Hand-over after the visit to the grid operator's inspection department

They photograph pylons, roofs and storm damage, and their drone crews want a quadcopter with a stabilised zoom camera underneath. They will take 40 a year.

**Flight**
- Take-off mass 9.0 kg, of which 1.4 kg is the camera with all that carries and stabilises it.
- Hover for 45 minutes on 750 W. Their chargers are for 22.2 V lithium packs.
- Full thrust of 45 N per rotor, about twice the weight.
- Take off from a pad 1.8 m square, and survive a landing at 1.5 m/s.

**Camera**
- Their own zoom unit: 50 wide, 58 high and 86 mm long, with a 36 mm lens, 260 g, 12 V, and four M3 threads underneath.
- With the aircraft level it looks from straight down to 10° above the horizon. Looking ahead, it keeps the horizon level in a 35° bank.
- It must keep turning the same way round without rewinding, and make a quarter turn within a second.
- It stays 30 mm off the ground in every pose.

**Handling**
- Travels in a van bay 900 x 900 mm and 600 mm high. The propellers may travel separately.
- Batteries are changed without touching the camera or turning the aircraft over.
- A damaged arm is changed with hand tools and no soldering.
- -10 to 40 °C. Fair-weather flying, but it must get home if drizzle starts.

**Cost and our shop**
- Works cost about 9,000 euros, and no more than 30,000 euros for all tooling.
- We are a plastics and light-metal workshop. We have no laminate lay-up or curing oven, and two people do the final assembly.

---

**Forty-five minutes in the air**

Hover time fixes the rotors, so I start there. Nine kilograms is 88 N. Four 710 mm discs sweep 1.58 m², and the ideal hover power is 88^1.5 / √(2 × 1.225 × 1.58) = 420 W. At 56% overall efficiency that is 750 W. With 500 mm propellers it would be about 1,070 W. At the pad's limit, 830 mm discs would fit with the same gap between them, but the aircraft would then have to land dead centre. I take stock 28-inch blades on a 1,200 mm motor diagonal. The span over the discs is 849 + 710 = 1,559 mm, and neighbouring discs pass 139 mm apart.

Energy is 750 W × 0.75 h = 563 Wh. Using 80% of the charge, I need about 700 Wh. Two 22.2 V packs of 16 Ah hold 710 Wh and weigh 3.6 kg.

Each propeller sits directly on an outrunner rated 1.0 N m, 1.7 N m peak. At full thrust a rotor draws 31 A, and its speed controller is good for 45 A. The blades pivot on 5 mm shoulder screws held between two hub bars, so a blade lines itself up as it spins. A 32 g blade with its centre of mass near 150 mm pulls about 570 N at 3,300 rpm. The root spreads this over 6 mm of the shank, between bars whose middles are 10.1 mm apart: 285 N × 3.55 mm over 12.3 mm³ is a bending stress of about 80 MPa, little for hardened steel. The moment of the blade's lift comes on top; how much of it bends the screw has to be worked out.

**A stiff arm without laminate**

Laminate would be the obvious airframe, but we can't lay it up. Open stacked plates would be cheap, but they leave the electronics in the drizzle. I choose a closed body of two formed polycarbonate shells with 1.4 mm walls. Each needs one hollow tool, which suits 40 a year; the tools are still to be priced. The shape must draw straight out of its tool, so the body splits at its widest line, and sintered nylon strips back the joint.

The arm and its motor pod are blown in one piece from polycarbonate. At about 2.3 GPa that skin is far too soft to hold a rotor steady. A bought carbon tube at 100 GPa therefore runs inside it, tapering from 36 to 20 mm with a 1 mm wall. Full thrust bends the tube's root with 45 N × 0.374 m = 17 N m. Its section modulus there is 936 mm³, so the stress is 18 MPa. Stiffness governs, not strength.

**Getting it into the van**

Rigid arms won't go into 900 mm. Removable arms would mean unplugging power leads at every site. Arms that fold downward would meet the legs. I fold them sideways about an upright bolt, through 112°, with a ring pin as the lock. The lift moment then passes through both pins into the fork's two cheeks: 17 N m over 56 mm is about 300 N, shared by two 5 mm pins.

The fork is milled aluminium and the arm root sintered nylon with bronze bushes. The pins stand 46 mm apart. From 20 °C down to -10 °C the nylon shrinks about 0.1 mm more than the fork, so the ring pin's holes in the fork are 5.4 mm long in that direction and 5 mm across. Disc springs under the hinge bolt's head give the friction that holds a folded arm. An aluminium sleeve between the hinge's bushes takes their 740 N, because nylon would creep under it.

**Legs, packs and wiring**

The legs are milled from 7075 plate and run 88 mm past the knee into a nylon block in each corner of the body. I estimate 62 N m at each block in a 1.5 m/s landing, or about 280 N at the foot. The tapering leg is stressed most some 200 mm below the knee, where it is 9.9 mm thick and 94 mm inboard of its tip: 280 N × 94 mm over 95 mm³ is about 280 MPa, and 7075-T6 yields near 500. The nylon block is the less certain part. Its stress, and the load when one foot lands first, must be worked out before release.

The packs lie side by side in the belly, on runners in a nylon cradle, and slide out through a door in the tail. The camera stays where it is. The battery plugs hang behind the same door, so pulling them is also the last means of stopping the rotors. That means reaching between turning blades, so a radio cut-off stops them from a distance. It sits on top of the autopilot, in the four command leads, with a receiver and a fused supply of its own, and a speed controller that gets no command stops its motor. Only its coded signal opens the leads; losing its radio link or its supply doesn't, as that would drop the aircraft. Against a slip in flight, its hand button lies under a hinged cover and must be held for a second. Once opened, the leads stay open until the packs are unplugged, so letting go of the button can't start the rotors again under someone's hand. The crew tries it with the rotors idling on the pad before each flight, then unplugs the packs and plugs them in again.

A laser-cut aluminium deck above the packs carries a power board with a 90 A fuse for each pack, against 130 A in total at most. Each arm's supply pair and signal lead run inside its carbon tube and plug in under the canopy. They lie in waves in the tube, which folding draws out. The speed controller lies in the pod, in the air that the motor draws through. It is wired to the motor on the bench, so a crew changes the arm as a unit.

**A camera that never unwinds**

A looped cable would be the cheap way across the pan axis, but it must be rewound. A 24-way slip ring removes that limit, and 20 ways are in use. Below it hang pan, roll and tilt, each with a direct-drive motor and encoder.

For a quarter turn in a second, an axis must reach 180°/s in half a second, which is 6.3 rad/s². Taking the whole 1.4 kg at 100 mm, pan needs 0.09 N m against 0.3 rated. Roll carries less mass closer to its axis and has the same motor. Tilt has 0.2 N m. Slots move the camera 3 mm either way to balance it; 260 g at 3 mm is only 0.008 N m. The roll axis sits 3.2 mm toward the tilt motor for the same reason.

A milled gimbal frame would take many set-ups. I build it from routed phenolic plates with tabs and slots, two laser-cut aluminium side plates and turned spacers of only two lengths. None of that needs a mould.

The tray hangs from two 12 mm rails on eight rubber mounts of 2 N/mm. With 1.4 kg that gives √(16,000 / 1.4) / 2π = 17 Hz, well below the rotors' 40 Hz or so in hover. Four shoulder screws catch the tray if the rubber tears.

**Building and servicing**

Cradle, corner blocks with forks, and seam strips are bonded into the lower shell. The deck is screwed in and the upper shell closes the body. The rail rack goes on from below. Boards go in through the hatch and are joined by plugs and ring lugs. Legs, arms, gimbal, packs, canopy and propellers follow. To change the camera, its housing is unscrewed from the gimbal and then opened on one side.

**What it meets, and what it doesn't**

- Take-off mass, 9.0 kg: missed. I estimate 10.3 kg, because polycarbonate, nylon and phenolic need more mass than laminate for the same job. The aircraft must lose 1.3 kg and whatever the stiffening below adds, which also mends hover time and thrust ratio. Bought-in laminate can't do it alone, as all the polycarbonate weighs only about 0.8 kg; whether lighter packs of the same energy and lighter nylon parts can give the rest, and at what price, has to be worked out. If not, would the buyer take at least 10.3 kg, and at most 37 minutes and 1.8 times the weight in thrust?
- Hover, 45 minutes on 750 W: missed. At 10.3 kg it takes about 920 W and lasts 37 minutes. The motors still cope: if 45 N takes 3,300 rpm, 25 N takes about 2,470 rpm or 259 rad/s, and 230 W at that speed is at most 0.89 N m.
- Thrust: 45 N per rotor is the motor's design figure, to be tested. Twice the weight is missed: 180 N over 101 N is 1.8.
- Camera gear of 1.4 kg: the allowance I design to; to be weighed.
- Pad, 1.8 m: met, 1.56 m.
- Van bay: met with propellers off, about 780 mm square folded and 537 mm high over the top antenna.
- Landing at 1.5 m/s: to be tested, once the nylon block's stress and the load on a single foot are worked out.
- Camera fit: met in size, with 66 x 61 x 114 mm inside the housing. The buyer must confirm where the threads lie, and that the unit has the inertial sensor that the gimbal needs. View: met, 90° down to 15° up, with 45° of roll. Looking sideways in a steep bank, the 15° limit can lose the horizon, and the legs cross some level views.
- Endless turning: met. Quarter turn in a second: met on torque.
- Ground clearance, 30 mm: met when standing, about 39 mm at the worst mix of roll and tilt. Missed in a 1.5 m/s landing: 11.6 J on four feet at 280 N bends the legs by about 21 mm, and the tray drops up to 3 mm onto its catch screws, which leaves about 15 mm. The camera must be levelled before touchdown, which isn't arranged yet.
- 22.2 V packs, battery and arm changes: met. The packs slide out at the tail; a hinge bolt, a ring pin and two plugs free an arm.
- Temperature: the arm lock allows for it; the rest is to be tested.
- Drizzle: to be tested. The canopy has a gasket and the speed controllers are varnished, but the motors and the door's slots are open.
- Cost and tooling: not costed. Formed shells, blown arms, the bought tube and the flat-plate gimbal serve both, but parts and tools need prices before release.
- Final assembly by two people: not shown; the hours for 40 a year have to be added up.

The weak spot I watch most is vibration. With its root held rigid I expect the arm's first mode near 65 Hz, but the soft body may lower it by a third, to about 43 Hz. The rotors turn at about 41 Hz in hover and 55 Hz at full speed, so that is too close. The first aircraft gets a tap test, and the autopilot's notch filter is set to the result. The filter only calms the autopilot; an arm at resonance can still crack and drop the aircraft. So the body's corners, and if need be the tube, must be stiffened until the mode stands clear above 55 Hz; the tap test shows by how much, and it adds mass. The model below still lacks this stiffening and the weight saving; nobody gets an aircraft before the first is in, and the second too unless the buyer accepts the heavier aircraft.

design.py (build123d, millimetres) builds the pieces and their assembly, and ends with product, the parts list, where each made piece names the folder of its shop programs. Its other words: bodies: what moves as one, the first standing still; joins: how the copies of a body hold; joints: a tree, each at 0 in the pose drawn; stops: copies that meet at the end of a range; cables: drawn only; order: each copy with the way it comes from, and how far; show: about six seconds of the product at work; yearly: how many are made in a year; spec: the ratings, loads, sizes and flows of such a product; drives: what moves each axis; tools: tool points with their payload; balances: it walks, flies, swims or balances. Part 1 of 4:

FILE: design.py
"""Xf: a quadcopter with folding arms, and a zoom camera in a three-axis gimbal. The nose points to -y."""

import math
from bisect import bisect
from functools import cache
from itertools import accumulate

from build123d import *


X, Y, Z = Vector(1, 0, 0), Vector(0, 1, 0), Vector(0, 0, 1)
ON_FLOOR = (Align.CENTER, Align.CENTER, Align.MIN)
M3_CLEAR, M4_CLEAR, M4_SINK, EDGE = 3.4, 4.5, 9, 0.3
M3_WASHER, M4_WASHER = (3.2, 7, 0.5), (4.3, 9, 0.8)
PLATE_T, WEB_T, TAB, FIT = 2, 3, 14, 0.2  # flat plates, their tabs, and the play in a slot
RELIEF = 1.6  # drilled in the inside corners of tabs and slots, which the router leaves round
SPACER_D, SPACER_L, SPACER_THREAD, SPACER_BORE = 6, 55, 8, 10

# ---- Body
BELLY, SEAM = 306, 388
WALL, BOND = 1.4, 0.18  # the shells, and the glue line behind them
BELLY_T, TIP_T, TIP_L = 1.7, 1.3, 3  # the sheet thins less in the flat belly than in the flanks, and more at the upper shell's tips
STRIP_L, STRIP_LAP, STRIP_T = 180, 12, 1.2  # the lap behind the seam
CORNERS = [Rot(0, 0, 45 + 90 * k) for k in range(4)]  # x runs out along an arm: rear +x, rear -x, front -x, front +x
HULL = [  # reach and height at the middle of a side; reach, height and half width of the ridge to a corner
    (92, BELLY, 125, BELLY, 10), (103, 308, 141, 308, 13), (120, 331, 171, 327, 21), (132, 353, 200, 353.5, 27),
    (140, 370, 219, 358, 26), (146, 382, 224, 375, 27), (149.5, SEAM, 226, SEAM, 27.5), (146, 394, 224, 400, 27),
    (138, 408, 219, 412, 26), (131, 419, 196, 415, 23), (123, 425, 160, 425, 23)]
ARCH_TOP, ARCH_R = 440, 480  # the top of the body is arched from nose to tail
ARCH_OVALS = [(98, 114), (80, 98), (62, 80)]
HATCH, HATCH_RING, RING_T, RING_SEAT = (76, 100), (88, 109), 3, 3  # half axes; its bosses' depth under the arch
DOOR_W, DOOR_Y, DOOR_R, DOOR_GAP, DOOR_LEDGE = 168, 92, 10, 0.4, 4  # battery door in the tail
DOOR_SCREW_Z, DOOR_SEAT_Y, DOOR_KNOB, DOOR_NECK, DOOR_THREAD, DOOR_RETRACT = 340, 129, 14, 2.3, 6, 8  # its captive screw, which is its handle
FRAME_W, FRAME_T = 12, 4  # the bonded frame that carries the rear arms' lift round the door's opening
VENT, VENTS, VENT_X, VENT_Z, VENT_PITCH = (3, 24), 5, 32, 366, 8  # slots in the door
GROMMETS, GROMMET_D, GROMMET_BORE, GROMMET_RIM = [(-89, -40), (-89, 15), (89, 32)], 13, 7.2, 18  # the holes pass a plug; the slit grommets follow
GROMMET_SEAT = Pos(0, 0, BELLY + 0.2) * Rot(0, -3, 0)  # they lie where the belly begins to rise

# ---- Canopy
CANOPY, CANOPY_T = (91, 114), 1.1
GASKET_W, GASKET_FREE, GASKET_T = 5, 3, 2.15  # the foam tape, and the gap that it fills
CANOPY_SCREW_X, CROWN_Y = 84, -22
COLLAR_D, COLLAR_H, CANOPY_INSERT_Z = 6, 1.75, 430.5  # the canopy is screwed down on collars, which set the gasket's squeeze
CANOPY_SKIRT = [(100, 123, 0), (88, 112, 0), (77, 106, 0), (75, 103, 10)]  # half axes, height over the arch
CANOPY_DOME = [(68, 90, 451, -6), (55, 58, 462, -19), (49, 49, 465, CROWN_Y), (41, 41, 484, CROWN_Y),
               (33, 33, 501, CROWN_Y), (22, 22, 503.5, CROWN_Y), (8, 8, 504, CROWN_Y)]  # half axes, height, centre
WHISKERS, WHISKER_Z, WHISKER_L, WHISKER_LEAN = [(8, 0), (-8, 0)], 503, 17, 15

# ---- Arm hinge, in a corner's frame
STUB_X, FORK_WALL, FORK_X, FORK_W, FORK_WING, CHEEK, CHEEK_R = 207, 3, 229, 62, 3, 4, 4
FORK_Z0, FORK_Z1, ROOT_PLAY = 354.5, 414.5, 0.3
ARM_Z = (FORK_Z0 + FORK_Z1) / 2
PIN_X, PIN_Y, PIN_D, PIN_PLAY = 221, 23, 5, 0.04  # the hinge bolt stands at +y, the ring pin at -y
FOLD, OVERTRAVEL, PARK = 112, -0.35, -16  # the arm's swing each way, and the propeller's angle to the arm while it folds
PIN_SLOT = 5.4  # the ring pin's holes are long toward the hinge, so that the nylon root can grow and shrink
BUSH_D, BUSH_L, BUSH_FLANGE, BUSH_GRIP = 7, 10, (11, 1), 0.05
BUSH_PLAY, BUSH_SUNK = 0.05, 0.15  # the hinge's flanges slide in between the cheeks; the ring pin's are sunk further
HINGE_SLEEVE = (5.2, 6.9, 0.2)  # bore, outside, chamfer; between the hinge's bushes, it keeps the bolt's clamp off the nylon
DISC_SPRING = (5.2, 10, 1.6)  # under the bolt's head: its 740 N close the cheeks on the hinge's flanges, for 1.3 N m of friction
FORK_SCREWS = [(y, ARM_Z + z) for y in (-18, 18) for z in (-16, 16)]
LEAD_Z, LEAD_WINDOW, FORK_WINDOW, LEAD_PITCH = 389, (28, 14, 6), (32, 18, 8), 4
BLOCK_X, BLOCK_T = 178, 4
BLOCK_POCKET = [[(17, 340, 5), (40, 387, 5), (31, 409, 5), (17, 414, 5)], [(24, 359, 4), (29, 388, 4), (25, 406, 4), (17, 408.5, 4)]]  # half of its mouth and of its floor

# ---- Arm and pod
ROOT_X, ROOT_BLOCK, ROOT_END = 213, 14, 262  # the pins pass through a solid block, and the skin is bonded over its plug
ARM_WALL, ARM_PLAY = 1.4, 0.45  # the skin, and the room for glue inside it
SPAR_D, SPAR_TIP_D, SPAR_WALL, SPAR_BUTT, SPAR_L, SPAR_RISE = 36, 20, 1, 40, 344, 7  # a carbon tube gives the arm the stiffness of laminate
SPAR_AT = Plane((226, 0, 382.6), x_dir=Y, z_dir=X.rotate(Axis.Y, -SPAR_RISE)).location
SPAR_COLLAR, SPAR_BOND, ROOT_WINDOW = (496, 520), 0.1, (29, 36, 9)  # the collar ties the skin's neck to the spar
ROOT_MOUTH_R = 6  # the leads bend round the window's mouth as the arm folds
SKIN_X = ROOT_X + ROOT_BLOCK + BOND
ARM_ROOT = (30, 359.3, 409.7, 7)
ARM = [  # x, half width, underside, top, fullness
    (165, *ARM_ROOT), (222, *ARM_ROOT), (234, *ARM_ROOT), (245, 23, 360.5, 409.7, 3.6),
    (270, 20.5, 364, 412, 2.8), (330, 19, 373, 418, 2.7), (400, 17.5, 384, 424, 2.7), (470, 16, 395, 430, 2.7),
    (522, 15, 403.5, 434, 2.7), (546, 15.5, 407.5, 436.5, 2.8), (560, 22.5, 410, 444, 3), (577, 30, 415, 450, 3)]
POD_TILT = 3
POD = Pos(603.5, 0, 403) * Rot(0, -POD_TILT, 0)  # the rotor's axis leans inward, and passes 600 at the bell
POD_R, POD_FLOOR, POD_CHINE, POD_TOP = 47, 6, 14, 44
POD_PLATE_D, POD_SPIGOT, POD_BORE, POD_PLATE_H = 54, 48, 25, 9
POD_RECESS, SLEEVE = (31, 6), (4.3, 7)
ESC, SADDLE = (44, 16, 8), (43.5, 28, 30)  # the speed controller lies on the pod plate, in the air that the bell draws; the spar's saddle: reach, width, height
MOTOR_PCD, MOTOR_Z, MOTOR_BASE_D, MOTOR_BASE_H = 40, 24, 66, 7  # four M4 in the motor's base

# ---- Motor and propeller, on the rotor's axis
MOTOR_D, SHAFT_D, BELL_Z, BELL_TOP, SPOKES = 81, 10, 51, 66, 10
STATOR_D, STATOR_BORE, STATOR_Z, STATOR_H, TOOTH, SLOTS, POLES = 73, 46, 37, 12, 2.4, 36, 42
MOTOR_BEARING, BEARING_Z = (SHAFT_D, 19, 5), (25, 47)  # 6800
HUB_PCD, HUB_D, BAR_T, BLADE_X, LUG_R, LUG_T = 23, 30, 3, 28, 10, 6  # four M3 in the bell
THRUST_WASHER, LUG_PLAY = (5.2, 18, 0.5), 0.1  # the hub screws leave this play; the blade's own nut takes it up
HUB_T = LUG_T + 2 * THRUST_WASHER[2] + LUG_PLAY
HUB_HOLE, BLADE_HOLE, BLADE_SHANK, HUB_SCREW_L = 3.2, 5, 12, 30
HUB_TOP = BELL_TOP + 2 * (HUB_T + BAR_T)
BLADE = [  # radius, chord, sweep, rise, thickness, twist
    (30, 16, 0, 0, 4.6, 0), (43, 18, 0, 0, 4.6, 0), (54, 32, 2, -1, 6, 14), (72, 56, 6, -3, 6, 24), (100, 64, 8, -3, 5.6, 21),
    (150, 58, 6, -1, 4.8, 14), (210, 47, 4, 1, 3.8, 10), (270, 35, 3, 3, 2.8, 8), (330, 22, 3, 5, 2, 6.5), (351, 16, 4, 6, 1.6, 6), (355, 7, 6, 6, 1, 6)]
BLADE_FOLD = (-112.4, 118.2)  # a blade folds back until it meets the hub's bar, and forward until it meets its disc
PROP_ANGLES = (68, 52, 27, -43)  # from each arm

# ---- Leg, in a corner's frame
KNEE, LEG_LEAN, LEG_R = (219, 294), 24.5, 1070  # the leg is an arc that leaves its socket at the knee
LEG_SEAT, LEG_PLAY, LEG_FLATS, LEG_BOSS = 88, 0.2, (14, 14), 27  # it runs on into the corner block, where two flats (across, long) key it
LEG_HOLE, LEG_HOLE_X = (22, 17), 194  # where it passes the shell
FOOT_D, FOOT_L = 12, 25
LEG_L = LEG_R * (math.asin(math.sin(math.radians(LEG_LEAN)) + (KNEE[1] - FOOT_D / 2) / LEG_R) - math.radians(LEG_LEAN))
LEG_D, LEG_TIP_D = 17.5, 8
LEG_BORE, FOOT_GRIP = (11, 120), 0.8
LEG = [(0, LEG_D), (50, 14.8), (100, 12.8), (150, 11.2), (200, 9.9), (250, 8.9), (300, 8.2), (LEG_L, LEG_TIP_D)]  # length along it, diameter
SOCKET_D, SOCKET_Z, SOCKET_SCREW_X, SOCKET_SCREW_L, LEG_SCREW_AT = 22, 320, 176, 35, 28
BARREL_NUT, BARREL_Z = (8, 12), 349.5
SOCKET_TAIL = [(SOCKET_Z, 162, 207, 13), (324, 158, 210, 19), (337, 154, 208, 23), (358, 150, 203, 27)]  # height, from, to, width

# ---- Inside the body
BATTERY, BATTERY_SLOT, FLOOR_Z, BATTERY_LEAD_Z = (74, 180, 65), 79, 310.5, 345  # the slot takes a pack that has swollen by 3
RUNNER_X, RUNNER_W, RUNNER_T, PLUG_GRIP = 27, 8, 2, 0.04  # each pack slides on two runners
STRAP_W, STRAP_T, STRAP_Z = 20, 1, 318  # a strap round each pack and the cradle's front wall
PULL_X, PULL_W, PULL_T, PULL_D, PULL_TAIL = 24, 15, 0.8, 26, 80  # the finger loop on each pack
BATTERY_PAD, PAD_GAP, PAD_Y = (28, 25, 5), 3.5, -36  # foam over and in front of each pack, and the gap that it fills
BATTERY_REAR = BATTERY[1] / 2 + PAD_GAP
DIVIDER_Y, DIVIDER_T, CRADLE_T, DIVIDER_POST = 115, 8, 2.4, 28
BATTERY_X = (DIVIDER_T + BATTERY_SLOT) / 2
DECK_Z, DECK_T, DECK_SCREW_X, DECK_W, DECK_ARM, DECK_TAIL = FLOOR_Z + RUNNER_T + BATTERY[2] + PAD_GAP, 1.5, 167, 96, 22, (36, 90)
DECK_TOP = DECK_Z + DECK_T
XT60, XT60_X = (15.5, 8.2, 16), 63  # width, depth, length; the mouth of a rotor's socket, in its corner's frame
XT90, XT90_Y, POLE = (21, 10, 20), 115, 5.5  # the battery sockets look down behind the packs, both with plus at -x
XT90_FLANGE, XT90_HOLES, XT90_SHELF = (42, 13, 3), 32, (134, 107, 3)  # their flange, and the cradle's shelf: width, front edge, thickness
XT90_SEAT, XT_NOSE, XT_GRIP, XT_WALL = DECK_Z + 5, 8, 16, 1.5
PACKS = (-BATTERY_X, BATTERY_X)
XT90_SCREWS = [x + s * XT90_HOLES / 2 for x in PACKS for s in (-1, 1)]
DIVIDER_SCREWS = [(0, k * DIVIDER_POST) for k in (-1, 1, 3)]
SENSOR, SENSOR_Y = (28, 8, 26), 68
VOLTS, ROTOR_AMPS = 22.2, 31
BOARD, BOARD_R, BOARD_T, BOARD_HOLES, BOARD_LIFT, SHELF_LIFT = 92, 4, 1.6, 60, 10, 22
STANDOFF_D, SHELF_STUD = 4.2, 6
BOARD_Z = DECK_Z + BOARD_LIFT
ESC_PAD_X, ESC_PAD_Y = 51, 3.6  # the pins of a rotor's socket, in its corner's frame
TERMINAL, TERMINAL_Y, PLUS_X, MINUS_X = (9, 9, 6), 39, 8, 21  # M4 terminals for the lugs of the battery leads
TERMINALS = [(s * x, TERMINAL_Y) for s in (-1, 1) for x in (PLUS_X, MINUS_X)]
LUG_PALM, LUG_BARREL = (8.5, 1), (5.6, 16)
LUG_Z = BOARD_Z + BOARD_T + TERMINAL[2] + LUG_BARREL[0] / 2
MAIN_HOLE, TERMINAL_PINS, ESC_HOLE = 3, (-2.8, 2.8), 2.7  # two pins take a terminal's tightening torque
MAIN_FUSE_Y, FUSE_PITCH, FUSE_SLOT = 25, 9, (8, 1.5)  # the legs of each pack's fuse
BOARD_PLUGS = {"5V A": (-10, -46), "5V B": (10, -46), "12V video": (-46, -10), "22V gimbal": (-46, 10), "voltage": (46, -19), "22V stop": (0, -46)}
SHELF_Z, SHELF = BOARD_Z + BOARD_T + SHELF_LIFT, (80, 92)
SHELF_TOP = SHELF_Z + PLATE_T
AUTOPILOT, PAD_T, PADS, MAST_X = (50, 82, 16), 3, (30, 60), 31
MAST_Y, GPS_D, GPS_H = -16, 50, 14
RECEIVER, RECEIVER_X = (22, 34, 12), 80
ROTOR_STOP = (40, 34, 12)  # the radio cut-off in the rotors' command leads; it lies on the autopilot, between the mast's spacers
ANTENNA_SEAT, ANTENNA_COLLAR = 428.5, 13  # the top antenna's jack sits in a collar of the hatch ring, which passes the shell
ANTENNA_AT, ANTENNA_BASE_D, ANTENNA_TOP = (56, 104), 9, 537
SMA_D, SMA_L, SMA_MATE, SMA_FLAT, SMA_PLAY = 6.35, 11.4, 5, 6, 0.15  # SMA bulkhead jack, 1/4-36, with a flat, in a panel of 3
SMA_FLANGE, SMA_BARREL, SMA_WASHER, SMA_NUT = 2.5, (4.5, 11), (6.5, 9.5, 0.5), (8, 1.8)

# ---- Payload rails and tray
RAIL_D, RAIL_WALL, RAIL_X, RAIL_Z, RAIL_L = 12, 1, 80, 268, 224
HANGER_Y, HANGER_T, HANGER_LEG, HANGER_BAR, HANGER_SCREW_X = 84, 6, 28, 8, (40, 57)
FLOOR_NUT, FLOOR_NUT_FLANGE = (4.6, 4.4), (8, 1)  # flanged inserts in the cradle's floor; the hangers' screws go in from below
HANGER_SCREWS = [(s * x, y) for y in (-HANGER_Y, HANGER_Y) for s in (-1, 1) for x in HANGER_SCREW_X]
CLAMP_T, CLAMP_W, CLAMP_DROP, CLAMP_EARS, CLAMP_TOP, CLAMP_SLIT, CLAMP_SCREW_Z = 8, 26, 16, 12, 17, 2.5, 13
CLAMP_THREAD, RAIL_SCREW_L = 7, 16
WING_Y, DAMPER_X, DAMPER_D, DAMPER_H, DAMPER_STUD = 53, 9, 10, 15, 6
CATCH, CATCH_HOLE, CATCH_WASHER, CATCH_THREAD = (4, 22), 8, (4.3, 12, 1), 5  # a screw between each two dampers stops the tray after 3, and holds it if they tear
WINGS = [(s * RAIL_X, y) for s in (-1, 1) for y in (-WING_Y, WING_Y)]
TRAY_TOP = RAIL_Z - CLAMP_DROP - DAMPER_H
TRAY_Z = TRAY_TOP - WEB_T
TRAY = [(55, -163), (55, -66), (100, -64), (100, -44), (60, -22), (60, 20), (100, 44), (100, 64), (58, 66), (58, 130)]  # its right half
DAMPERS = [(x + side, y) for x, y in WINGS for side in (-DAMPER_X, DAMPER_X)]
BOX, BOX_Y, BOX_T = (110, 92, 42), -117, 1.6
BOX_SCREWS = [(x, BOX_Y + y) for x in (-49, 49) for y in (-40, 40)]
BUTTON_AT, BUTTON_D = (-33, 266), 12
TRANSMITTER, TRANSMITTER_AT = (60, 52, 18), (12, -128)
CONTROLLER, CONTROLLER_Y, CONTROLLER_HOLES = (56, 56, 14), 98, 45
OUTRIGGER_Z, SMA_X = RAIL_Z + CLAMP_DROP, 40
RADIO, RADIO_AT, BLADE_ANTENNA_Y, ROD_ANTENNA_Y = (18, 72, 13), (104, -34), 68, 40

# ---- Gimbal, in the frame of the pan arm
PAN, TILT = -12, 16
ROLL_RANGE, TILT_RANGE, STOP_MARGIN = 45, (-15, 90), 2  # the controller's ranges; the stops lie so much beyond them
DRIVE_D, DRIVE_H, DRIVE_PCD, DRIVE_BORE, DRIVE_FACE, SPINDLE_D = 46, 22, 30, 10, 5.5, 15  # pan and roll motors, four M3 in each face
TILT_D, TILT_H = 42, 17
PAN_LEAD_AT, PAN_LEAD_HOLE, ROLL_LEAD_Z = (28, 0), 12, 19
RING_FLANGE, RING_D, RING_H, RING_SHAFT, RING_FLATS = (38, 2), 22, 40, 9, 7.5
RING_TOP = TRAY_TOP + RING_FLANGE[1] + RING_H
WEB_Z, WEB_Y, WEB_TABS = TRAY_Z - DRIVE_H - WEB_T, (-58, 46), (-42, 32)
ROLL_Z, TILT_Y, YOKE_BACK = 118, -42, 43  # roll and tilt cross at the camera's centre of mass
ROLL_OFFSET = 3.2  # the roll axis lies so far toward the tilt motor, which balances it
ROLL_PLATE_Y, ROLL_PLATE_H, ROLL_TABS = YOKE_BACK + WEB_T + DRIVE_H, 56, (-17, 17)
PAN_ARM = [(-86, 204, 8), (64, 204, 10), (64, 78, 7.5), (104, 78, 7.5), (104, 222, 42), (-86, 222, 8)]  # y, z, radius
PAN_WINDOWS = [[(72, 174, 2), (93, 174, 2), (93, 203, 17), (72, 203, 2)], [(77, 98, 5), (95, 98, 5), (95, 166, 3), (77, 166, 3)]]
PAN_SPACERS = [(-77, 213), (72, 213), (96, 85), (72, 85)]
PAN_HOLES = [(y, 217) for y in (-60, -20, 6)]
YOKE_X, YOKE_WALL_Y, YOKE_TABS, BACK_W, BACK_TABS = 52, (-62, 28), (-42, 12), 92, (-30, 30)
YOKE = [(46, 36, 6), (46, -66, 3), (53, -77, 2), (61, -70, 3), (61, 44, 3), (64, 57, 2)]  # its right half: x, y, radius
ROLL_STOP = math.radians(ROLL_RANGE + STOP_MARGIN)  # a tongue on each yoke plate meets the pan arm's sides
TONGUE_W, TONGUE_Y = (SPACER_L - (SPACER_L + 2 * PLATE_T) * math.sin(ROLL_STOP)) / math.cos(ROLL_STOP), 67
POST_D, POST_L, TILT_MID = 6, 15, math.radians(sum(TILT_RANGE) / 2)  # a post on the camera's housing meets the yoke plates
POST_R = (SPACER_L - POST_D) / 2 / math.sin(math.radians(TILT_RANGE[1] + STOP_MARGIN) - TILT_MID)
POST_AT = (-POST_R * math.cos(TILT_MID), POST_R * math.sin(TILT_MID))
YOKE_SPACERS = [(s * x, y) for s in (-1, 1) for x, y in ((55.5, -66), (54, 38), (54, 50))]
HOUSING_W, HOUSING_H, HOUSING_Y, HOUSING_TABS, HOUSING_LIP = 66, 61, (-55, 59), (-28, 34), 3  # inside, about the tilt axis
HOUSING_SPACERS = [(y, z) for y in (-48, 54.5) for z in (-24, 24)]
CAMERA, CAMERA_Y, LENS_D, BEZEL_D = (50, 86, 58), 3, 36, 43
CAMERA_SCREWS, CAMERA_TRIM = [(x, y) for x in (-15, 15) for y in (-20, 26)], 3  # in slots, to balance it
IDLER_BEARING, IDLER_PCD, IDLER_D, IDLER_T, IDLER_SEAT, IDLER_BORE = (8, 16, 5), 23, 30, 5, 8, 5  # 688
IDLER_FIT, IDLER_FLOAT = 0.006, 0.5  # k5 on the pin, H7 in the seat, where the bearing floats each way


# ---- Moulded surfaces

def eased(points, closed=False):
    """The line through points with every corner cut off."""
    pairs = zip(points, points[1:] + points[:1]) if closed else zip(points, points[1:])
    cut = [a + (b - a) * f for a, b in pairs for f in (0.25, 0.75)]
    return cut if closed else [points[0], *cut[1:-1], points[-1]]


def evened(rings, count):
    """So many rings at even steps, on smooth lines that keep inside the given ones."""
    fine = list(zip(*(eased(eased(eased(eased(list(line))))) for line in zip(*rings))))
    run = [0, *accumulate(sum((q - p).length for p, q in zip(a[::8], b[::8])) for a, b in zip(fine, fine[1:]))]
    spots = [(bisect(run, s := run[-1] * k / (count - 1)) - 1, s) for k in range(count - 1)]
    return [[p + (q - p) * ((s - run[i]) / (run[i + 1] - run[i])) for p, q in zip(fine[i], fine[i + 1])] for i, s in spots] + [list(fine[-1])]


def panelled(ring, panels=8):
    """A closed smooth line through the points, in as many lengths as the surface has panels."""
    step, twice = len(ring) // panels, ring + ring
    starts = range(step // 2 - 1, len(ring), step)
    ways = lambda j: (twice[j - 2] - twice[j + 2] + (twice[j + 1] - twice[j - 1]) * 8) / 12
    return Wire([Edge.make_spline(twice[j:j + step + 1], [ways(j) * 1.02, ways(j + step) * 0.98], parameters=list(range(step + 1)), scale=False) for j in starts])


def skin(rings, inset=0.0, along=2):
    """A smooth solid over rings of points, the first and last of them flat and square to that axis; inset moves its surface inward."""
    around = zip(rings[:1] + rings, rings, rings[1:] + rings[-1:])
    rings = [[p - (ring[(j + 1) % len(ring)] - ring[j - 1]).cross(after[j] - before[j]).normalized() * inset for j, p in enumerate(ring)]
             for before, ring, after in around]
    for k in (0, -1):
        level = sum(tuple(p)[along] for p in rings[k]) / len(rings[k])
        rings[k] = [Vector(*(level if i == along else v for i, v in enumerate(p))) for p in rings[k]]
    return Solid.make_loft([panelled(ring) for ring in rings])


def arch(y):
    return ARCH_TOP - y * y / (2 * ARCH_R)


def star(side, side_z, reach, ridge_z, half):
    """A ring of the body: four hollow sides between four blunt corners."""
    shoulder, nose = (Vector(reach, -half * f, ridge_z).rotate(Axis.Z, 45) for f in (1, 0.4))
    eighth = [Vector(side + (shoulder.X - side) * a, shoulder.Y * b, side_z + (ridge_z - side_z) * c)
              for a, b, c in ((0, 0.17, 0), (0.17, 0.52, 0.22), (0.62, 0.85, 0.8))] + [shoulder, nose]
    quarter = eighth + [Vector(p.Y, p.X, p.Z) for p in reversed(eighth)]
    return eased([p.rotate(Axis.Z, 90 * k) for k in range(4) for p in quarter], closed=True)


def oval(a, b, z=None, y=0, lift=0.0):
    """An oval ring at height z, or lying on the arch; its points face those of the body's rings."""
    turns = [math.radians(90 * k + t) for k in range(4) for t in (7, 19, 29, 37, 42.5, 47.5, 53, 61, 71, 83)]
    return eased([Vector(a * math.cos(t), y + b * math.sin(t), z or arch(b * math.sin(t)) + lift) for t in turns], closed=True)


@cache
def hull(inset=0.0):
    return skin(evened([star(*row) for row in HULL] + [oval(*half) for half in ARCH_OVALS] + [oval(52, 68, ARCH_TOP + 3), oval(44, 60, ARCH_TOP + 8)], 40), inset)


@cache
def dome(inset=0.0):
    skirt = [oval(a, b, lift=GASKET_T + CANOPY_T + h) for a, b, h in CANOPY_SKIRT]
    return skin(evened([oval(112, 137, 415), *skirt, *(oval(*row) for row in CANOPY_DOME)], 40), inset)


def arm_ring(x, half, z0, z1, fullness):
    ways = [(math.cos(t), math.sin(t)) for t in (math.radians(93.75 + 7.5 * k) for k in range(48))]
    reach = [(abs(c) ** fullness + abs(s) ** fullness) ** (-1 / fullness) for c, s in ways]
    return [Vector(x, half * c * r, (z0 + z1) / 2 + (z1 - z0) / 2 * s * r) for (c, s), r in zip(ways, reach)]


@cache
def boom(inset=0.0):
    return skin(evened([arm_ring(*row) for row in ARM], 50), inset, along=0)


def pod(inset=0.0):
    """The motor pod as it leaves the mould, with a cap that is cut off."""
    with BuildPart() as body:
        with BuildSketch(Plane.XZ) as section:
            Polygon((-9, POD_FLOOR), (POD_PLATE_D / 2 + 1, POD_FLOOR), (POD_R, POD_CHINE), (POD_R, POD_TOP - 2), (POD_R - 8, POD_TOP + 10), (-9, POD_TOP + 14), align=None)
            fillet(section.vertices().filter_by_position(Axis.X, POD_R - 9, POD_R + 1), 4)
            if inset:
                offset(amount=-inset)
            split(bisect_by=Plane.YZ)
        revolve(axis=Axis.Z)
    return POD * body.part


# ---- Plain forms

def block(x, y, z):
    """A box from its three spans."""
    return Solid.make_box(x[1] - x[0], y[1] - y[0], z[1] - z[0], Plane((x[0], y[0], z[0])))


def rod(d, start, way, length):
    return Solid.make_cylinder(d / 2, length, Plane(start, z_dir=way))


def oval_prism(a, b):
    return Solid.extrude(Face(Wire(Edge.make_ellipse(a, b, Plane.XY.offset(SEAM + 20)))), (0, 0, 110))


def span(size, middle=0.0):
    return middle - size / 2, middle + size / 2


def between_corners(reach, z0, z1):
    return CORNERS[0] * block(span(2 * reach), span(2 * reach), (z0, z1))


def cornered(corners):
    """A flat outline through corners (x, y, radius)."""
    with BuildSketch() as outline:
        Polygon(*[c[:2] for c in corners], align=None)
        for x, y, r in corners:
            if r:
                fillet(outline.vertices().sort_by_distance((x, y, 0))[0], r)
    return outline.sketch


def both_halves(half):
    return half + [(-x, *rest) for x, *rest in reversed(half)]


def turned(profile):
    """A body of revolution about z from its (radius, height) profile."""
    with BuildPart() as body:
        with BuildSketch(Plane.XZ):
            Polygon(*profile, align=None)
        revolve(axis=Axis.Z)
    return body.part


def bolt_circle(pcd, count=4):
    return [(pcd / 2 * math.cos(t), pcd / 2 * math.sin(t)) for t in (math.radians(45 + 360 * k / count) for k in range(count))]


def square(size):
    return [(x * size / 2, y * size / 2) for x in (-1, 1) for y in (-1, 1)]


def inside_corners(sketch):
    """The square inside corners of a flat outline."""
    face, found = sketch.face(), []
    for edges in (wire.order_edges() for wire in face.wires()):
        for a, b in zip(edges, edges[1:] + edges[:1]):
            if a.geom_type == b.geom_type == GeomType.LINE and abs((a % 1).dot(b % 0)) < 1e-6 and face.is_inside(a @ 1 + (a % 1 - b % 0) * FIT):
                found.append(a @ 1)
    return found


def flatted(d, across, flats):
    """A circle with one flat, at +x, or with two."""
    with BuildSketch() as outline:
        Circle(d / 2)
        with Locations(((across - d) / 2 * (2 - flats), 0)):
            Rectangle(across, 2 * d, mode=Mode.INTERSECT)
    return outline.sketch


def aim(at, way):
    """A place whose z points that way."""
    return Plane(at, z_dir=way).location


def spot(frame, *point):
    return (frame * Pos(*point)).position


def heading(frame, way):
    return spot(frame, *way) - frame.position



SOCKET_HOLES = [tuple(spot(corner, SOCKET_SCREW_X, 0, 0))[:2] for corner in CORNERS]
SHELL_HOLE = 6  # round the leg sockets' screws
ANTENNA_HOLE, POD_HOLE, COLLAR_HOLE, HANGER_HOLE = ANTENNA_COLLAR + 1, POD_SPIGOT + 0.6, COLLAR_D + 1, FLOOR_NUT[0] + 0.4
SMA_HOLE = flatted(SMA_D + SMA_PLAY, SMA_FLAT + SMA_PLAY, 1)


def make_lower_shell():
    with BuildPart() as shell:
        add(hull())
        add(between_corners(STUB_X, BELLY - 5, SEAM), mode=Mode.INTERSECT)
        add(hull(WALL), mode=Mode.SUBTRACT)
        with BuildSketch(Plane.XY.offset(BELLY - 5)):
            with Locations((0, DOOR_Y + 50)):
                RectangleRounded(DOOR_W, 100, DOOR_R)
            with Locations(HANGER_SCREWS):
                Circle(HANGER_HOLE / 2)
            with Locations(CORNERS), Locations((LEG_HOLE_X, 0)):
                SlotOverall(*LEG_HOLE, rotation=90)
            with Locations(GROMMETS):
                Circle(GROMMET_D / 2)
            with Locations(SOCKET_HOLES):
                Circle(SHELL_HOLE / 2)
        extrude(amount=SEAM - BELLY + 10, mode=Mode.SUBTRACT)
    return shell.part


def make_upper_shell():
    with BuildPart() as shell:
        add(hull())
        add(between_corners(STUB_X, SEAM + BOND, ARCH_TOP + 20), mode=Mode.INTERSECT)
        add(hull(WALL), mode=Mode.SUBTRACT)
        add(hull(TIP_T) - between_corners(STUB_X - TIP_L, BELLY - 5, ARCH_TOP + 20), mode=Mode.SUBTRACT)
        with BuildSketch(Plane.XY.offset(SEAM + 20)):
            Ellipse(*HATCH)
        extrude(amount=60, mode=Mode.SUBTRACT)
        with Locations((-CANOPY_SCREW_X, 0, ARCH_TOP + 2), (CANOPY_SCREW_X, 0, ARCH_TOP + 2)):
            Hole(COLLAR_HOLE / 2, 10)
        with Locations((*ANTENNA_AT, ARCH_TOP)):
            Hole(ANTENNA_HOLE / 2, 25)
    return shell.part


def make_seam_strip():
    with BuildPart() as strip:
        add(block(span(STRIP_L), (-170, -100), span(2 * STRIP_LAP, SEAM)))
        add(hull(WALL + BOND), mode=Mode.INTERSECT)
        add(hull(WALL + BOND + STRIP_T), mode=Mode.SUBTRACT)
    return strip.part


def make_canopy():
    with BuildPart() as canopy:
        add(dome())
        add(oval_prism(*CANOPY), mode=Mode.INTERSECT)
        split(bisect_by=Plane.XY.offset(arch(CANOPY[1]) - 5))
        add(dome(CANOPY_T), mode=Mode.SUBTRACT)
        with BuildSketch(Plane.XY.offset(ARCH_TOP)):
            with GridLocations(2 * CANOPY_SCREW_X, 0, 2, 1):
                Circle(M3_CLEAR / 2)
        extrude(amount=6, mode=Mode.SUBTRACT)
        with Locations([(x, y, WHISKER_Z + 2) for x, y in WHISKERS]):
            Hole(M3_CLEAR / 2, 6)
    return canopy.part


def arched(low, high):
    """The layer between two heights over the body's arch."""
    tube = lambda lift: rod(2 * (ARCH_R + lift), (-150, 0, ARCH_TOP - ARCH_R), X, 300)
    return tube(high) - tube(low)


def make_hatch_ring():
    top, antenna = ARCH_TOP - RING_SEAT, Vector(ANTENNA_AT)
    with BuildPart() as ring:
        with BuildSketch(Plane.XY.offset(SEAM + 20)):
            Ellipse(*HATCH_RING)
            SlotCenterPoint(antenna * 0.9, antenna, ANTENNA_COLLAR + 6)
            Ellipse(*HATCH, mode=Mode.SUBTRACT)
        extrude(amount=50)
        add(arched(-WALL - BOND - RING_T, 1), mode=Mode.INTERSECT)
        add(hull(WALL + BOND), mode=Mode.INTERSECT)
        for d, height in ((9, top), (COLLAR_D, ARCH_TOP + COLLAR_H)):
            with BuildSketch(Plane.XY.offset(CANOPY_INSERT_Z)):
                with GridLocations(2 * CANOPY_SCREW_X, 0, 2, 1):
                    Circle(d / 2)
            extrude(amount=height - CANOPY_INSERT_Z)
        with Locations([aim((x, 0, CANOPY_INSERT_Z), -Z) for x in (-CANOPY_SCREW_X, CANOPY_SCREW_X)]):
            CounterBoreHole(M3_CLEAR / 2, 4 / 2, 7, 15)
        add(rod(ANTENNA_COLLAR, antenna + Z * (ANTENNA_SEAT + WEB_T), -Z, 9))
        add(rod(10, antenna + Z * ANTENNA_SEAT, -Z, 9), mode=Mode.SUBTRACT)
        with BuildSketch(Plane(antenna + Z * ANTENNA_SEAT)):
            add(SMA_HOLE)
        extrude(amount=WEB_T, mode=Mode.SUBTRACT)
    return ring.part


def make_gasket():
    a, b = CANOPY[0] - 0.5, CANOPY[1] - 0.5
    with BuildPart() as gasket:
        add(arched(0, GASKET_FREE))
        add(oval_prism(a, b) - oval_prism(a - GASKET_W, b - GASKET_W), mode=Mode.INTERSECT)
        with Locations((-CANOPY_SCREW_X, 0, ARCH_TOP), (CANOPY_SCREW_X, 0, ARCH_TOP)):
            Hole(COLLAR_HOLE / 2, 4)
    return gasket.part


def make_battery_door():
    with BuildPart() as door:
        with BuildSketch(Plane.XY.offset(BELLY - 5)):
            with Locations((0, DOOR_Y + 50)):
                RectangleRounded(DOOR_W - 2 * DOOR_GAP, 100 - 2 * DOOR_GAP, DOOR_R)
        extrude(amount=SEAM - DOOR_GAP - BELLY + 5)
        add(hull(), mode=Mode.INTERSECT)
        add(hull(WALL), mode=Mode.SUBTRACT)
        with BuildSketch(Plane.XZ.offset(-DOOR_Y)):
            with Locations((-VENT_X, VENT_Z), (VENT_X, VENT_Z)), GridLocations(VENT_PITCH, 0, VENTS, 1):
                SlotOverall(VENT[1], VENT[0], rotation=90)
        extrude(amount=-70, mode=Mode.SUBTRACT)
        add(block(span(DOOR_W - 30), (DIVIDER_Y + 6, 145), span(2, DOOR_SCREW_Z - 3)) & hull(WALL / 2))
        add(rod(DOOR_KNOB + 2, (0, DIVIDER_Y, DOOR_SCREW_Z), Y, DOOR_SEAT_Y - DIVIDER_Y))
        with Locations(aim((0, DIVIDER_Y, DOOR_SCREW_Z), -Y)):
            CounterBoreHole(M3_CLEAR / 2, 3.3, DOOR_RETRACT, 30)
    return door.part


def door_frame():
    """Sill, jambs and lintel behind the door's opening; the door lies on the lintel's ledge, and the lintel's shelf carries the battery sockets."""
    with BuildPart() as frame:
        add(block(span(DOOR_W + 2 * FRAME_W), (DOOR_Y - FRAME_W, 170), (BELLY + BELLY_T, SEAM + FRAME_W)))
        add(hull(WALL + BOND), mode=Mode.INTERSECT)
        add(hull(WALL + BOND + FRAME_T), mode=Mode.SUBTRACT)
        add(between_corners(BLOCK_X - 2 * FIT, BELLY, ARCH_TOP), mode=Mode.INTERSECT)
        with BuildSketch(Plane.XY.offset(BELLY)):
            with Locations((0, DOOR_Y + 50)):
                RectangleRounded(DOOR_W, 100, DOOR_R)
        extrude(amount=SEAM - DOOR_LEDGE - BELLY, mode=Mode.SUBTRACT)
        add(block(span(DOOR_W), (0, 170), (FLOOR_Z, SEAM - DOOR_LEDGE)), mode=Mode.SUBTRACT)
        add(block(span(XT90_SHELF[0]), (XT90_SHELF[1], 170), (XT90_SEAT, XT90_SEAT + XT90_SHELF[2])) & hull(WALL + BOND + FRAME_T / 2))
        add([rod(9, (x, XT90_Y, XT90_SEAT), Z, 8) for x in XT90_SCREWS])
        with BuildSketch(Plane.XY.offset(XT90_SEAT)):
            with Locations([(x, XT90_Y) for x in PACKS]):
                Rectangle(XT90[0] + 1, XT90[1] + 1)
            with Locations([(x, XT90_Y) for x in XT90_SCREWS]):
                Circle(4 / 2)
            with Locations((0, XT90_Y + 4)):
                RectangleRounded(32, 16, 5)
        extrude(amount=8, mode=Mode.SUBTRACT)
    return frame.part


def make_cradle():
    w, l, floor = DIVIDER_T / 2 + BATTERY_SLOT, BATTERY[1] / 2, BELLY + BELLY_T
    with BuildPart() as cradle:
        with BuildSketch(Plane.XY.offset(floor)):
            RectangleRounded(2 * (w + CRADLE_T), 2 * l, 3)
            with GridLocations(2 * BATTERY_X, 52, 2, 3):
                RectangleRounded(2 * RUNNER_X - RUNNER_W - 2, 46, 6, mode=Mode.SUBTRACT)
            with Locations(GROMMETS):
                Circle(GROMMET_RIM / 2 + 0.5, mode=Mode.SUBTRACT)
        extrude(amount=FLOOR_Z - floor)
        add(door_frame())
        with BuildSketch(*[Plane.YZ.offset(x + s * RUNNER_X) for x in PACKS for s in (-1, 1)]):  # runners and side walls end in ramps
            Polygon((-l, FLOOR_Z), (l, FLOOR_Z), (l - 8, FLOOR_Z + RUNNER_T), (-l, FLOOR_Z + RUNNER_T), align=None)
        extrude(amount=RUNNER_W / 2, both=True)
        with BuildSketch(Plane.XY.offset(FLOOR_Z)):
            Polygon((w, -l), (w + CRADLE_T, -l), (w + CRADLE_T, l - 14), (w + CRADLE_T - 1, l - 14), (w, l - 22), align=None)
            mirror(about=Plane.YZ)
        extrude(amount=20)
        with BuildSketch(Plane.XZ.offset(l)):  # the front wall, with slots for the straps
            with Locations((0, floor + 0.8)):
                Rectangle(2 * (w + CRADLE_T), STRAP_Z + STRAP_W + 5 - floor, align=(Align.CENTER, Align.MIN))
            with Locations([(x + s * (BATTERY_SLOT - 2.5) / 2, STRAP_Z + STRAP_W / 2) for x in PACKS for s in (-1, 1)]):
                Rectangle(2.5, STRAP_W + 1, mode=Mode.SUBTRACT)
        extrude(amount=CRADLE_T)
        with BuildSketch(Plane.YZ):
            with Locations((0, (FLOOR_Z + DECK_Z) / 2)):
                Rectangle(2 * l, DECK_Z - FLOOR_Z)
                with GridLocations(2 * DIVIDER_POST, 0, 3, 1):
                    RectangleRounded(2 * DIVIDER_POST - DIVIDER_T, 58, 10, mode=Mode.SUBTRACT)
            nose = [(l, 12), (l + 10, 5), (DIVIDER_Y, 5)]
            Polygon(*[(y, DOOR_SCREW_Z - z) for y, z in nose], *[(y, DOOR_SCREW_Z + z) for y, z in reversed(nose)], align=None)
        extrude(amount=DIVIDER_T / 2, both=True)
        with Locations(aim((0, DIVIDER_Y, DOOR_SCREW_Z), Y), *(Pos(x, y, DECK_Z) for x, y in DIVIDER_SCREWS)):
            Hole(4 / 2, 8)
        with Locations([(x, y, FLOOR_Z) for x, y in HANGER_SCREWS]):
            CounterBoreHole(FLOOR_NUT[0] / 2, FLOOR_NUT_FLANGE[0] / 2 + FIT, FLOOR_NUT_FLANGE[1], 5)
    return cradle.part


def make_corner_block():
    face, rib_top, seat = STUB_X - BLOCK_T, SOCKET_Z + SOCKET_SCREW_L + 3, leg_station(-LEG_SEAT)
    pocket, leg_key = [cornered(both_halves(half)) for half in BLOCK_POCKET], flatted(LEG_D + LEG_PLAY, LEG_FLATS[0] + LEG_PLAY, 2)
    with BuildPart() as corner:
        add(block((BLOCK_X, STUB_X), span(100), (BELLY, ARCH_TOP)))
        for x, outline in zip((BLOCK_X, face), pocket):
            with BuildSketch(Plane.YZ.offset(x)):
                add(outline)
        loft(mode=Mode.SUBTRACT)
        add(block((DECK_SCREW_X - 6, face + 1), span(BARREL_NUT[1]), (BELLY, rib_top)))
        add(rod(LEG_BOSS, seat.origin - seat.z_dir * 2.5, seat.z_dir, 45))  # the leg's boss, and the webs that tie it to the face and the flanks
        add([block((BLOCK_X + 6, face + 1), span(BARREL_NUT[1]), (BELLY, DECK_Z - 3)), block((BLOCK_X + 2, face + 1), span(100), span(2.5, FORK_SCREWS[0][1] - 3))])
        add(rod(10, (DECK_SCREW_X, 0, rib_top), Z, DECK_Z - rib_top))
        add([rod(10, (face + 1, y, z), -X, 9) for y, z in FORK_SCREWS])
        add(CORNERS[0].inverse() * hull(WALL + BOND), mode=Mode.INTERSECT)
        with BuildSketch(Plane.YZ.offset(STUB_X)):  # a spigot that locates the fork and keeps the leads off its edges
            with Locations((0, LEAD_Z)):
                RectangleRounded(*FORK_WINDOW)
            offset(amount=-ROOT_PLAY)
        extrude(amount=FORK_WALL)
        with BuildSketch(Plane.YZ.offset(STUB_X + FORK_WALL)):
            with Locations((0, LEAD_Z)):
                RectangleRounded(*LEAD_WINDOW)
            with Locations(FORK_SCREWS):
                Circle(5 / 2)
        extrude(amount=-FORK_WALL - BLOCK_T - 9, mode=Mode.SUBTRACT)
        fillet(corner.faces().filter_by(Plane.YZ).sort_by(Axis.X)[-1].inner_wires()[0].edges(), 1.2)
        add(rod(M4_CLEAR, (SOCKET_SCREW_X, 0, SOCKET_Z), Z, SOCKET_SCREW_L), mode=Mode.SUBTRACT)
        add(rod(BARREL_NUT[0] + FIT, (SOCKET_SCREW_X, -BARREL_NUT[1] / 2 - FIT, BARREL_Z), Y, FORK_W), mode=Mode.SUBTRACT)
        with BuildSketch(seat):
            add(leg_key)
        extrude(amount=LEG_FLATS[1], mode=Mode.SUBTRACT)
        add(rod(LEG_D + LEG_PLAY, seat.origin + seat.z_dir * (LEG_FLATS[1] - 0.5), seat.z_dir, 45), mode=Mode.SUBTRACT)
        with Locations((DECK_SCREW_X, 0, DECK_Z)):
            Hole(4 / 2, 8)
    return corner.part


def fork_outline():
    return both_halves([(FORK_W / 2, FORK_Z0), (FORK_W / 2 + FORK_WING, SEAM), (FORK_W / 2, FORK_Z1)])


def make_fork():
    with BuildPart() as fork:
        with BuildSketch(Plane.XY.offset(FORK_Z0), Plane.XY.offset(FORK_Z1 - CHEEK)) as cheek:
            with Locations(((STUB_X + FORK_X) / 2, 0)):
                Rectangle(FORK_X - STUB_X, FORK_W)
            fillet(cheek.vertices().group_by(Axis.X)[-1], CHEEK_R)
        extrude(amount=CHEEK)
        with Locations((PIN_X, -PIN_Y, FORK_Z1), (PIN_X, PIN_Y, FORK_Z1)):
            CounterSinkHole(PIN_D / 2, PIN_D / 2 + EDGE, FORK_Z1 - FORK_Z0, 90)
        with BuildSketch(Plane.XY.offset(FORK_Z0)):
            with Locations((PIN_X, -PIN_Y)):
                SlotOverall(PIN_SLOT, PIN_D, rotation=90)
        extrude(amount=FORK_Z1 - FORK_Z0, mode=Mode.SUBTRACT)
        with BuildSketch(Plane.YZ.offset(STUB_X)):
            Polygon(*fork_outline(), align=None)
            with Locations((0, LEAD_Z)):
                RectangleRounded(*FORK_WINDOW, mode=Mode.SUBTRACT)
        extrude(amount=FORK_WALL)
        with Locations([aim((STUB_X + FORK_WALL, y, z), X) for y, z in FORK_SCREWS]):
            CounterSinkHole(M4_CLEAR / 2, M4_SINK / 2, FORK_WALL, 90)
    return fork.part


def make_arm():
    with BuildPart() as arm:
        add([boom(), pod()])
        split(bisect_by=Plane.YZ.offset(SKIN_X))
        add(boom(ARM_WALL) + pod(ARM_WALL), mode=Mode.SUBTRACT)
        add(POD * rod(2 * POD_R + 6, Z * POD_TOP, Z, 30), mode=Mode.SUBTRACT)
        add(POD * rod(POD_HOLE, Z, Z, POD_PLATE_H), mode=Mode.SUBTRACT)
    return arm.part


def spar_profile(grow=0.0):
    return [(SPAR_D / 2 + grow, 0), (SPAR_D / 2 + grow, SPAR_BUTT), (SPAR_TIP_D / 2 + grow, SPAR_L)]


def spar_room():
    """The spar's outside with its glue line, where it lies in the arm."""
    return SPAR_AT * turned([(0, 0), *spar_profile(SPAR_BOND), (0, SPAR_L)])


def make_spar():
    return turned(spar_profile() + spar_profile(-SPAR_WALL)[::-1])


def make_spar_collar():
    room = spar_room()
    with BuildPart() as collar:
        add(block(SPAR_COLLAR, span(80), (ARM_Z, ARCH_TOP + 10)))
        add(boom(ARM_WALL + ARM_PLAY), mode=Mode.INTERSECT)
        add(room, mode=Mode.SUBTRACT)
    return collar.part


BUSH_SEATS = [(y, FORK_Z1 - FORK_Z0 - 2 * (CHEEK + BUSH_FLANGE[1] + sunk)) for y, sunk in ((PIN_Y, BUSH_PLAY), (-PIN_Y, BUSH_SUNK))]  # y, and the height between the flanges


def make_arm_root():
    inset, room = ARM_WALL + ARM_PLAY + 0.1, spar_room()
    low, high, rise = ARM_ROOT[1] + inset, ARM_ROOT[2] - inset, (ROOT_END - SKIN_X) * math.tan(math.radians(SPAR_RISE))
    with BuildPart() as root:
        with BuildSketch(Plane.XZ):  # the plug's underside rises with the spar, along which it goes in
            Polygon((ROOT_X, low), (SKIN_X, low), (ROOT_END, low + rise), (ROOT_END, high), (ROOT_X, high), align=None)
        extrude(amount=40, both=True)
        add(boom(ARM_WALL + ARM_PLAY), mode=Mode.INTERSECT)
        add(block((ROOT_X, ROOT_X + ROOT_BLOCK), span(80), (FORK_Z0, FORK_Z1)) & boom())
        add(room, mode=Mode.SUBTRACT)
        with BuildSketch(Plane.YZ.offset(ROOT_X)):
            with Locations((0, ARM_Z)):
                RectangleRounded(*ROOT_WINDOW)
        extrude(amount=ROOT_BLOCK + 3, mode=Mode.SUBTRACT)
        fillet(root.faces().filter_by(Plane.YZ).sort_by(Axis.X)[0].inner_wires()[0].edges(), ROOT_MOUTH_R)
        add(block((STUB_X + FORK_WALL + ROOT_PLAY, ROOT_X + 1), span(8, 1 - PIN_Y), span(20, ARM_Z)))  # the pad that stops the arm just past the ring pin's hole
        for y, height in BUSH_SEATS:
            add(rod(BUSH_FLANGE[0], (PIN_X, y, ARM_Z - height / 2), Z, height))
            with Locations([aim((PIN_X, y, ARM_Z + s * (height / 2 + 2)), Z * s) for s in (-1, 1)]):
                CounterBoreHole(BUSH_D / 2, BUSH_FLANGE[0] / 2 + FIT, 2, height)
    return root.part


HINGE_SLEEVE_L = BUSH_SEATS[0][1] - 2 * (BUSH_L - BUSH_FLANGE[1])


def make_hinge_sleeve():
    bore, outside, edge = HINGE_SLEEVE
    with BuildPart() as sleeve:
        Cylinder(outside / 2, HINGE_SLEEVE_L)
        chamfer(sleeve.edges().filter_by(GeomType.CIRCLE), edge)
        Hole(bore / 2)
    return sleeve.part

def make_bulkhead():
    rim, room, tip = POD_R - 5, POD.inverse() * spar_room(), spot(POD.inverse() * SPAR_AT, 0, 0, SPAR_L)
    with BuildPart() as bulkhead:
        add(turned([(13, POD_PLATE_H), (POD_HOLE / 2, POD_PLATE_H), (POD_HOLE / 2, 0), (rim, 0), (rim, 17), (27, 12), (13, 12)]))
        add(block((-POD_R, -MOTOR_PCD / 2 + 4), span(SADDLE[1]), (POD_PLATE_H + 1, SADDLE[2])) & rod(2 * SADDLE[0], Z, Z, POD_TOP))
        add(rod(MOTOR_BASE_D + 1, Z * (MOTOR_Z - 0.5), Z, SADDLE[2]), mode=Mode.SUBTRACT)
        add(POD.inverse() * pod(ARM_WALL + ARM_PLAY), mode=Mode.INTERSECT)
        for x, y in bolt_circle(MOTOR_PCD):
            with BuildSketch(Plane((0, 0, 0), x_dir=(x, y, 0), z_dir=(y, -x, 0))):
                Polygon((MOTOR_PCD / 2, 11), (27, 11), (rim - 1, 16), (MOTOR_PCD / 2, MOTOR_Z - 1), align=None)
            extrude(amount=1, both=True)
        with BuildSketch(Plane.XY.offset(POD_PLATE_H)):
            with Locations(bolt_circle(MOTOR_PCD)):
                Circle(6)
        extrude(amount=MOTOR_Z - POD_PLATE_H)
        with Locations([(x, y, MOTOR_Z) for x, y in bolt_circle(MOTOR_PCD)]):
            Hole(SLEEVE[1] / 2 + 0.25, MOTOR_Z)
        add(room, mode=Mode.SUBTRACT)
        add(block(span(ESC[0] + 1), span(ESC[1] + 1), (POD_PLATE_H - 1, MOTOR_Z)), mode=Mode.SUBTRACT)
        add(block((tip.X - 3, 0), span(ESC[1] - 3), (POD_PLATE_H + 3.5, POD_TOP)), mode=Mode.SUBTRACT)  # the leads' way from the spar
    return bulkhead.part


POD_GROOVE = (2.6, 0.8, 0.6)  # height, width, depth


def make_pod_plate():
    with BuildPart() as plate:
        Cylinder(POD_PLATE_D / 2, POD_FLOOR, align=ON_FLOOR)
        Cylinder(POD_SPIGOT / 2, POD_PLATE_H, align=ON_FLOOR)
        with Locations((0, 0, POD_PLATE_H)):
            CounterBoreHole(POD_BORE / 2, POD_RECESS[0] / 2, POD_RECESS[1])
        ends = plate.edges().filter_by(GeomType.CIRCLE).group_by(Axis.Z)
        chamfer(ends[0] + ends[-1], 0.4)
        z, width, depth = POD_GROOVE
        with BuildSketch(Plane.XZ):
            with Locations((POD_PLATE_D / 2, z + width / 2)):
                Rectangle(2 * depth, width)
        revolve(axis=Axis.Z, mode=Mode.SUBTRACT)
        with Locations([aim((x, y, 0), -Z) for x, y in bolt_circle(MOTOR_PCD)]):
            CounterSinkHole(M4_CLEAR / 2, M4_SINK / 2, POD_PLATE_H, 90)
    return plate.part


def make_hub_disc():
    with BuildPart() as disc:
        Cylinder(HUB_D / 2, HUB_T, align=ON_FLOOR)
        Hole(SHAFT_D / 2)
        chamfer(disc.edges().filter_by(GeomType.CIRCLE), EDGE)
        with Locations(bolt_circle(HUB_PCD)):
            Hole(HUB_HOLE / 2)
    return disc.part


def make_hub_bar():
    with BuildPart() as bar:
        with BuildSketch() as outline:
            SlotCenterToCenter(2 * BLADE_X, 2 * LUG_R)
            Circle(HUB_D / 2 + 1)
            fillet(outline.vertices().filter_by(lambda v: abs(v.X) < BLADE_X - 1 and abs(v.Y) > 1), 8)
            Circle(SHAFT_D / 2, mode=Mode.SUBTRACT)
            with Locations(bolt_circle(HUB_PCD)):
                Circle(HUB_HOLE / 2, mode=Mode.SUBTRACT)
            with GridLocations(2 * BLADE_X, 0, 2, 1):
                Circle(BLADE_HOLE / 2, mode=Mode.SUBTRACT)
        extrude(amount=BAR_T)
    return bar.part


def leg_station(length):
    """The leg's cross-section at that length below the knee, z down the leg and y outward; it is straight inside its socket."""
    top, lean = math.radians(LEG_LEAN), math.radians(LEG_LEAN) + max(length, 0) / LEG_R
    way = Vector(math.sin(lean), 0, -math.cos(lean))
    at = Vector(KNEE[0] + LEG_R * (math.cos(top) - math.cos(lean)), 0, KNEE[1] - LEG_R * (math.sin(lean) - math.sin(top)))
    return Plane(at + way * min(length, 0), x_dir=Y, z_dir=way)


LEG_SCREW_Y = SOCKET_D / 2 - 0.4
LEG_SCREW = leg_station(-LEG_SCREW_AT).location * aim(Y * LEG_SCREW_Y, Y)


def make_leg():
    with BuildPart() as leg:
        for length, d in LEG:
            with BuildSketch(leg_station(length)):
                Circle(d / 2)
        loft()
        with BuildSketch(leg_station(0)):
            Circle(LEG_D / 2)
        extrude(amount=-LEG_SEAT)
        with BuildSketch(leg_station(-LEG_SEAT)):
            with GridLocations(LEG_FLATS[0] + LEG_D, 0, 2, 1):
                Rectangle(LEG_D, LEG_D)
        extrude(amount=LEG_FLATS[1], mode=Mode.SUBTRACT)
        with Locations(leg_station(-LEG_SEAT).location):
            Hole(LEG_BORE[0] / 2, LEG_BORE[1])
        with Locations(LEG_SCREW):
            Hole(3 / 2, LEG_SCREW_Y)
    return leg.part


def make_leg_socket():
    with BuildPart() as socket:
        for z, x0, x1, width in SOCKET_TAIL:
            with BuildSketch(Plane.XY.offset(z)):
                with Locations(((x0 + x1) / 2, 0)):
                    SlotOverall(x1 - x0, width)
        loft()
        for length, d in ((0, SOCKET_D), (-LEG_SCREW_AT - 6, SOCKET_D), (-72, SOCKET_D + 7)):
            with BuildSketch(leg_station(length)):
                Circle(d / 2)
        loft(ruled=True)
        add(CORNERS[0].inverse() * hull(), mode=Mode.SUBTRACT)
        add(block((STUB_X - 0.3, FORK_X), span(FORK_W), (FORK_Z0 - 0.3, FORK_Z1)), mode=Mode.SUBTRACT)
        with Locations(leg_station(0).location):
            CounterSinkHole((LEG_D + LEG_PLAY) / 2, LEG_D / 2 + 0.6, LEG_SEAT, 90)
        with Locations(LEG_SCREW * Pos(0, 0, 3)):
            CounterBoreHole(M3_CLEAR / 2, 3.2, 3, 8)
        with Locations(aim((SOCKET_SCREW_X, 0, SOCKET_Z), -Z)):
            Hole(M4_CLEAR / 2, 30)
    return socket.part


def make_foot():
    with BuildPart() as foot:
        with BuildSketch(Plane.XZ) as section:
            Polygon((0, 0), ((LEG_TIP_D - FOOT_GRIP) / 2, 0), ((LEG_TIP_D - FOOT_GRIP) / 2 + 0.1, -FOOT_L), (FOOT_D / 2, -FOOT_L), (FOOT_D / 2, FOOT_D / 2), (0, FOOT_D / 2), align=None)
            fillet(section.vertices().sort_by_distance((FOOT_D, FOOT_D, 0))[0], FOOT_D / 2 - 0.1)
        revolve(axis=Axis.Z)
    return foot.part


# ---- Decks and boards

def make_deck():
    with BuildPart() as deck:
        with BuildSketch() as outline:
            Rectangle(DECK_W, DECK_W)
            for turn in (45, 135):
                RectangleRounded(2 * (BLOCK_X - 4), DECK_ARM, 8, rotation=turn)
            with Locations((0, DECK_TAIL[1] / 2)):
                RectangleRounded(*DECK_TAIL, 4)
            with Locations((RECEIVER_X - 14, 0)):
                RectangleRounded(RECEIVER[0] + 30, RECEIVER[1], 4)
            with Locations([tuple(spot(corner, DECK_SCREW_X, 0, 0))[:2] for corner in CORNERS] + DIVIDER_SCREWS):
                Circle(M3_CLEAR / 2, mode=Mode.SUBTRACT)
            with Locations(square(BOARD_HOLES)):
                Circle(STANDOFF_D / 2, mode=Mode.SUBTRACT)
            RectangleRounded(64, 38, 8, mode=Mode.SUBTRACT)
        extrude(amount=DECK_T)
    return deck.part


def make_battery_pad():
    with BuildPart() as pad:
        with BuildSketch():
            RectangleRounded(*BATTERY_PAD[:2], 3)
        extrude(amount=BATTERY_PAD[2])
    return pad.part


def make_autopilot_pad():
    with BuildPart() as pad:
        with BuildSketch():
            RectangleRounded(15, 15, 2)
        extrude(amount=PAD_T)
    return pad.part


def esc_pads(corner):
    return [(pole, *tuple(spot(corner, ESC_PAD_X, y, 0))[:2]) for pole, y in ((1, -ESC_PAD_Y), (2, ESC_PAD_Y))]


def make_power_board():
    with BuildPart() as board:
        with BuildSketch():
            RectangleRounded(BOARD, BOARD, BOARD_R)
            with Locations(square(BOARD_HOLES)):
                Circle(3.2 / 2, mode=Mode.SUBTRACT)
            with Locations([(x, y + pin) for x, y in TERMINALS for pin in TERMINAL_PINS]):
                Circle(MAIN_HOLE / 2, mode=Mode.SUBTRACT)
            with Locations([pad[1:] for corner in CORNERS for pad in esc_pads(corner)]):
                Circle(ESC_HOLE / 2, mode=Mode.SUBTRACT)
            with Locations((0, MAIN_FUSE_Y)), GridLocations(2 * PLUS_X, FUSE_PITCH, 2, 2):
                SlotOverall(*FUSE_SLOT, mode=Mode.SUBTRACT)
        extrude(amount=BOARD_T)
    return board.part


def make_shelf():
    with BuildPart() as shelf:
        with BuildSketch():
            RectangleRounded(*SHELF, 8)
            RectangleRounded(36, 34, 6, mode=Mode.SUBTRACT)
            with Locations(square(BOARD_HOLES) + [(-MAST_X, MAST_Y), (MAST_X, MAST_Y)]):
                Circle(M3_CLEAR / 2, mode=Mode.SUBTRACT)
        extrude(amount=PLATE_T)
    return shelf.part


def make_gps_plate():
    with BuildPart() as plate:
        with BuildSketch() as outline:
            SlotCenterToCenter(2 * MAST_X, 11)
            with Locations((0, CROWN_Y - MAST_Y)):
                Circle(GPS_D / 2 - 2)
            fillet(outline.vertices().filter_by(lambda v: abs(v.X) < MAST_X - 1 and abs(abs(v.Y) - 5.5) < 0.01), 3)
            with GridLocations(2 * MAST_X, 0, 2, 1):
                Circle(M3_CLEAR / 2, mode=Mode.SUBTRACT)
        extrude(amount=PLATE_T)
    return plate.part


# ---- Payload rack

def make_hanger():
    half, inner = RAIL_X + HANGER_LEG / 2, RAIL_X - HANGER_LEG / 2
    top, low = BELLY - RAIL_Z, -HANGER_LEG / 2
    outline = cornered(both_halves([(inner, top - HANGER_BAR, 6), (inner, low, 13), (half, low, 13), (half, top, 1)]))
    with BuildPart() as hanger:
        with BuildSketch():
            add(outline)
            with GridLocations(2 * RAIL_X, 0, 2, 1):
                Circle((RAIL_D + 0.2) / 2, mode=Mode.SUBTRACT)
        extrude(amount=HANGER_T)
        add([rod(M3_CLEAR, (s * x, top, HANGER_T / 2), -Y, HANGER_BAR) for s in (-1, 1) for x in HANGER_SCREW_X], mode=Mode.SUBTRACT)
        add([rod(3, (s * RAIL_X, 0, HANGER_T / 2), -Y, HANGER_LEG) for s in (-1, 1)], mode=Mode.SUBTRACT)
    return hanger.part


def make_rail():
    with BuildPart() as rail:
        with BuildSketch():
            Circle(RAIL_D / 2)
            Circle(RAIL_D / 2 - RAIL_WALL, mode=Mode.SUBTRACT)
        extrude(amount=RAIL_L / 2, both=True)
        add([rod(M3_CLEAR, Z * z, -Y, RAIL_D) for z in (-HANGER_Y, HANGER_Y)], mode=Mode.SUBTRACT)  # a set screw passes each, and presses the far wall into the hanger
    return rail.part
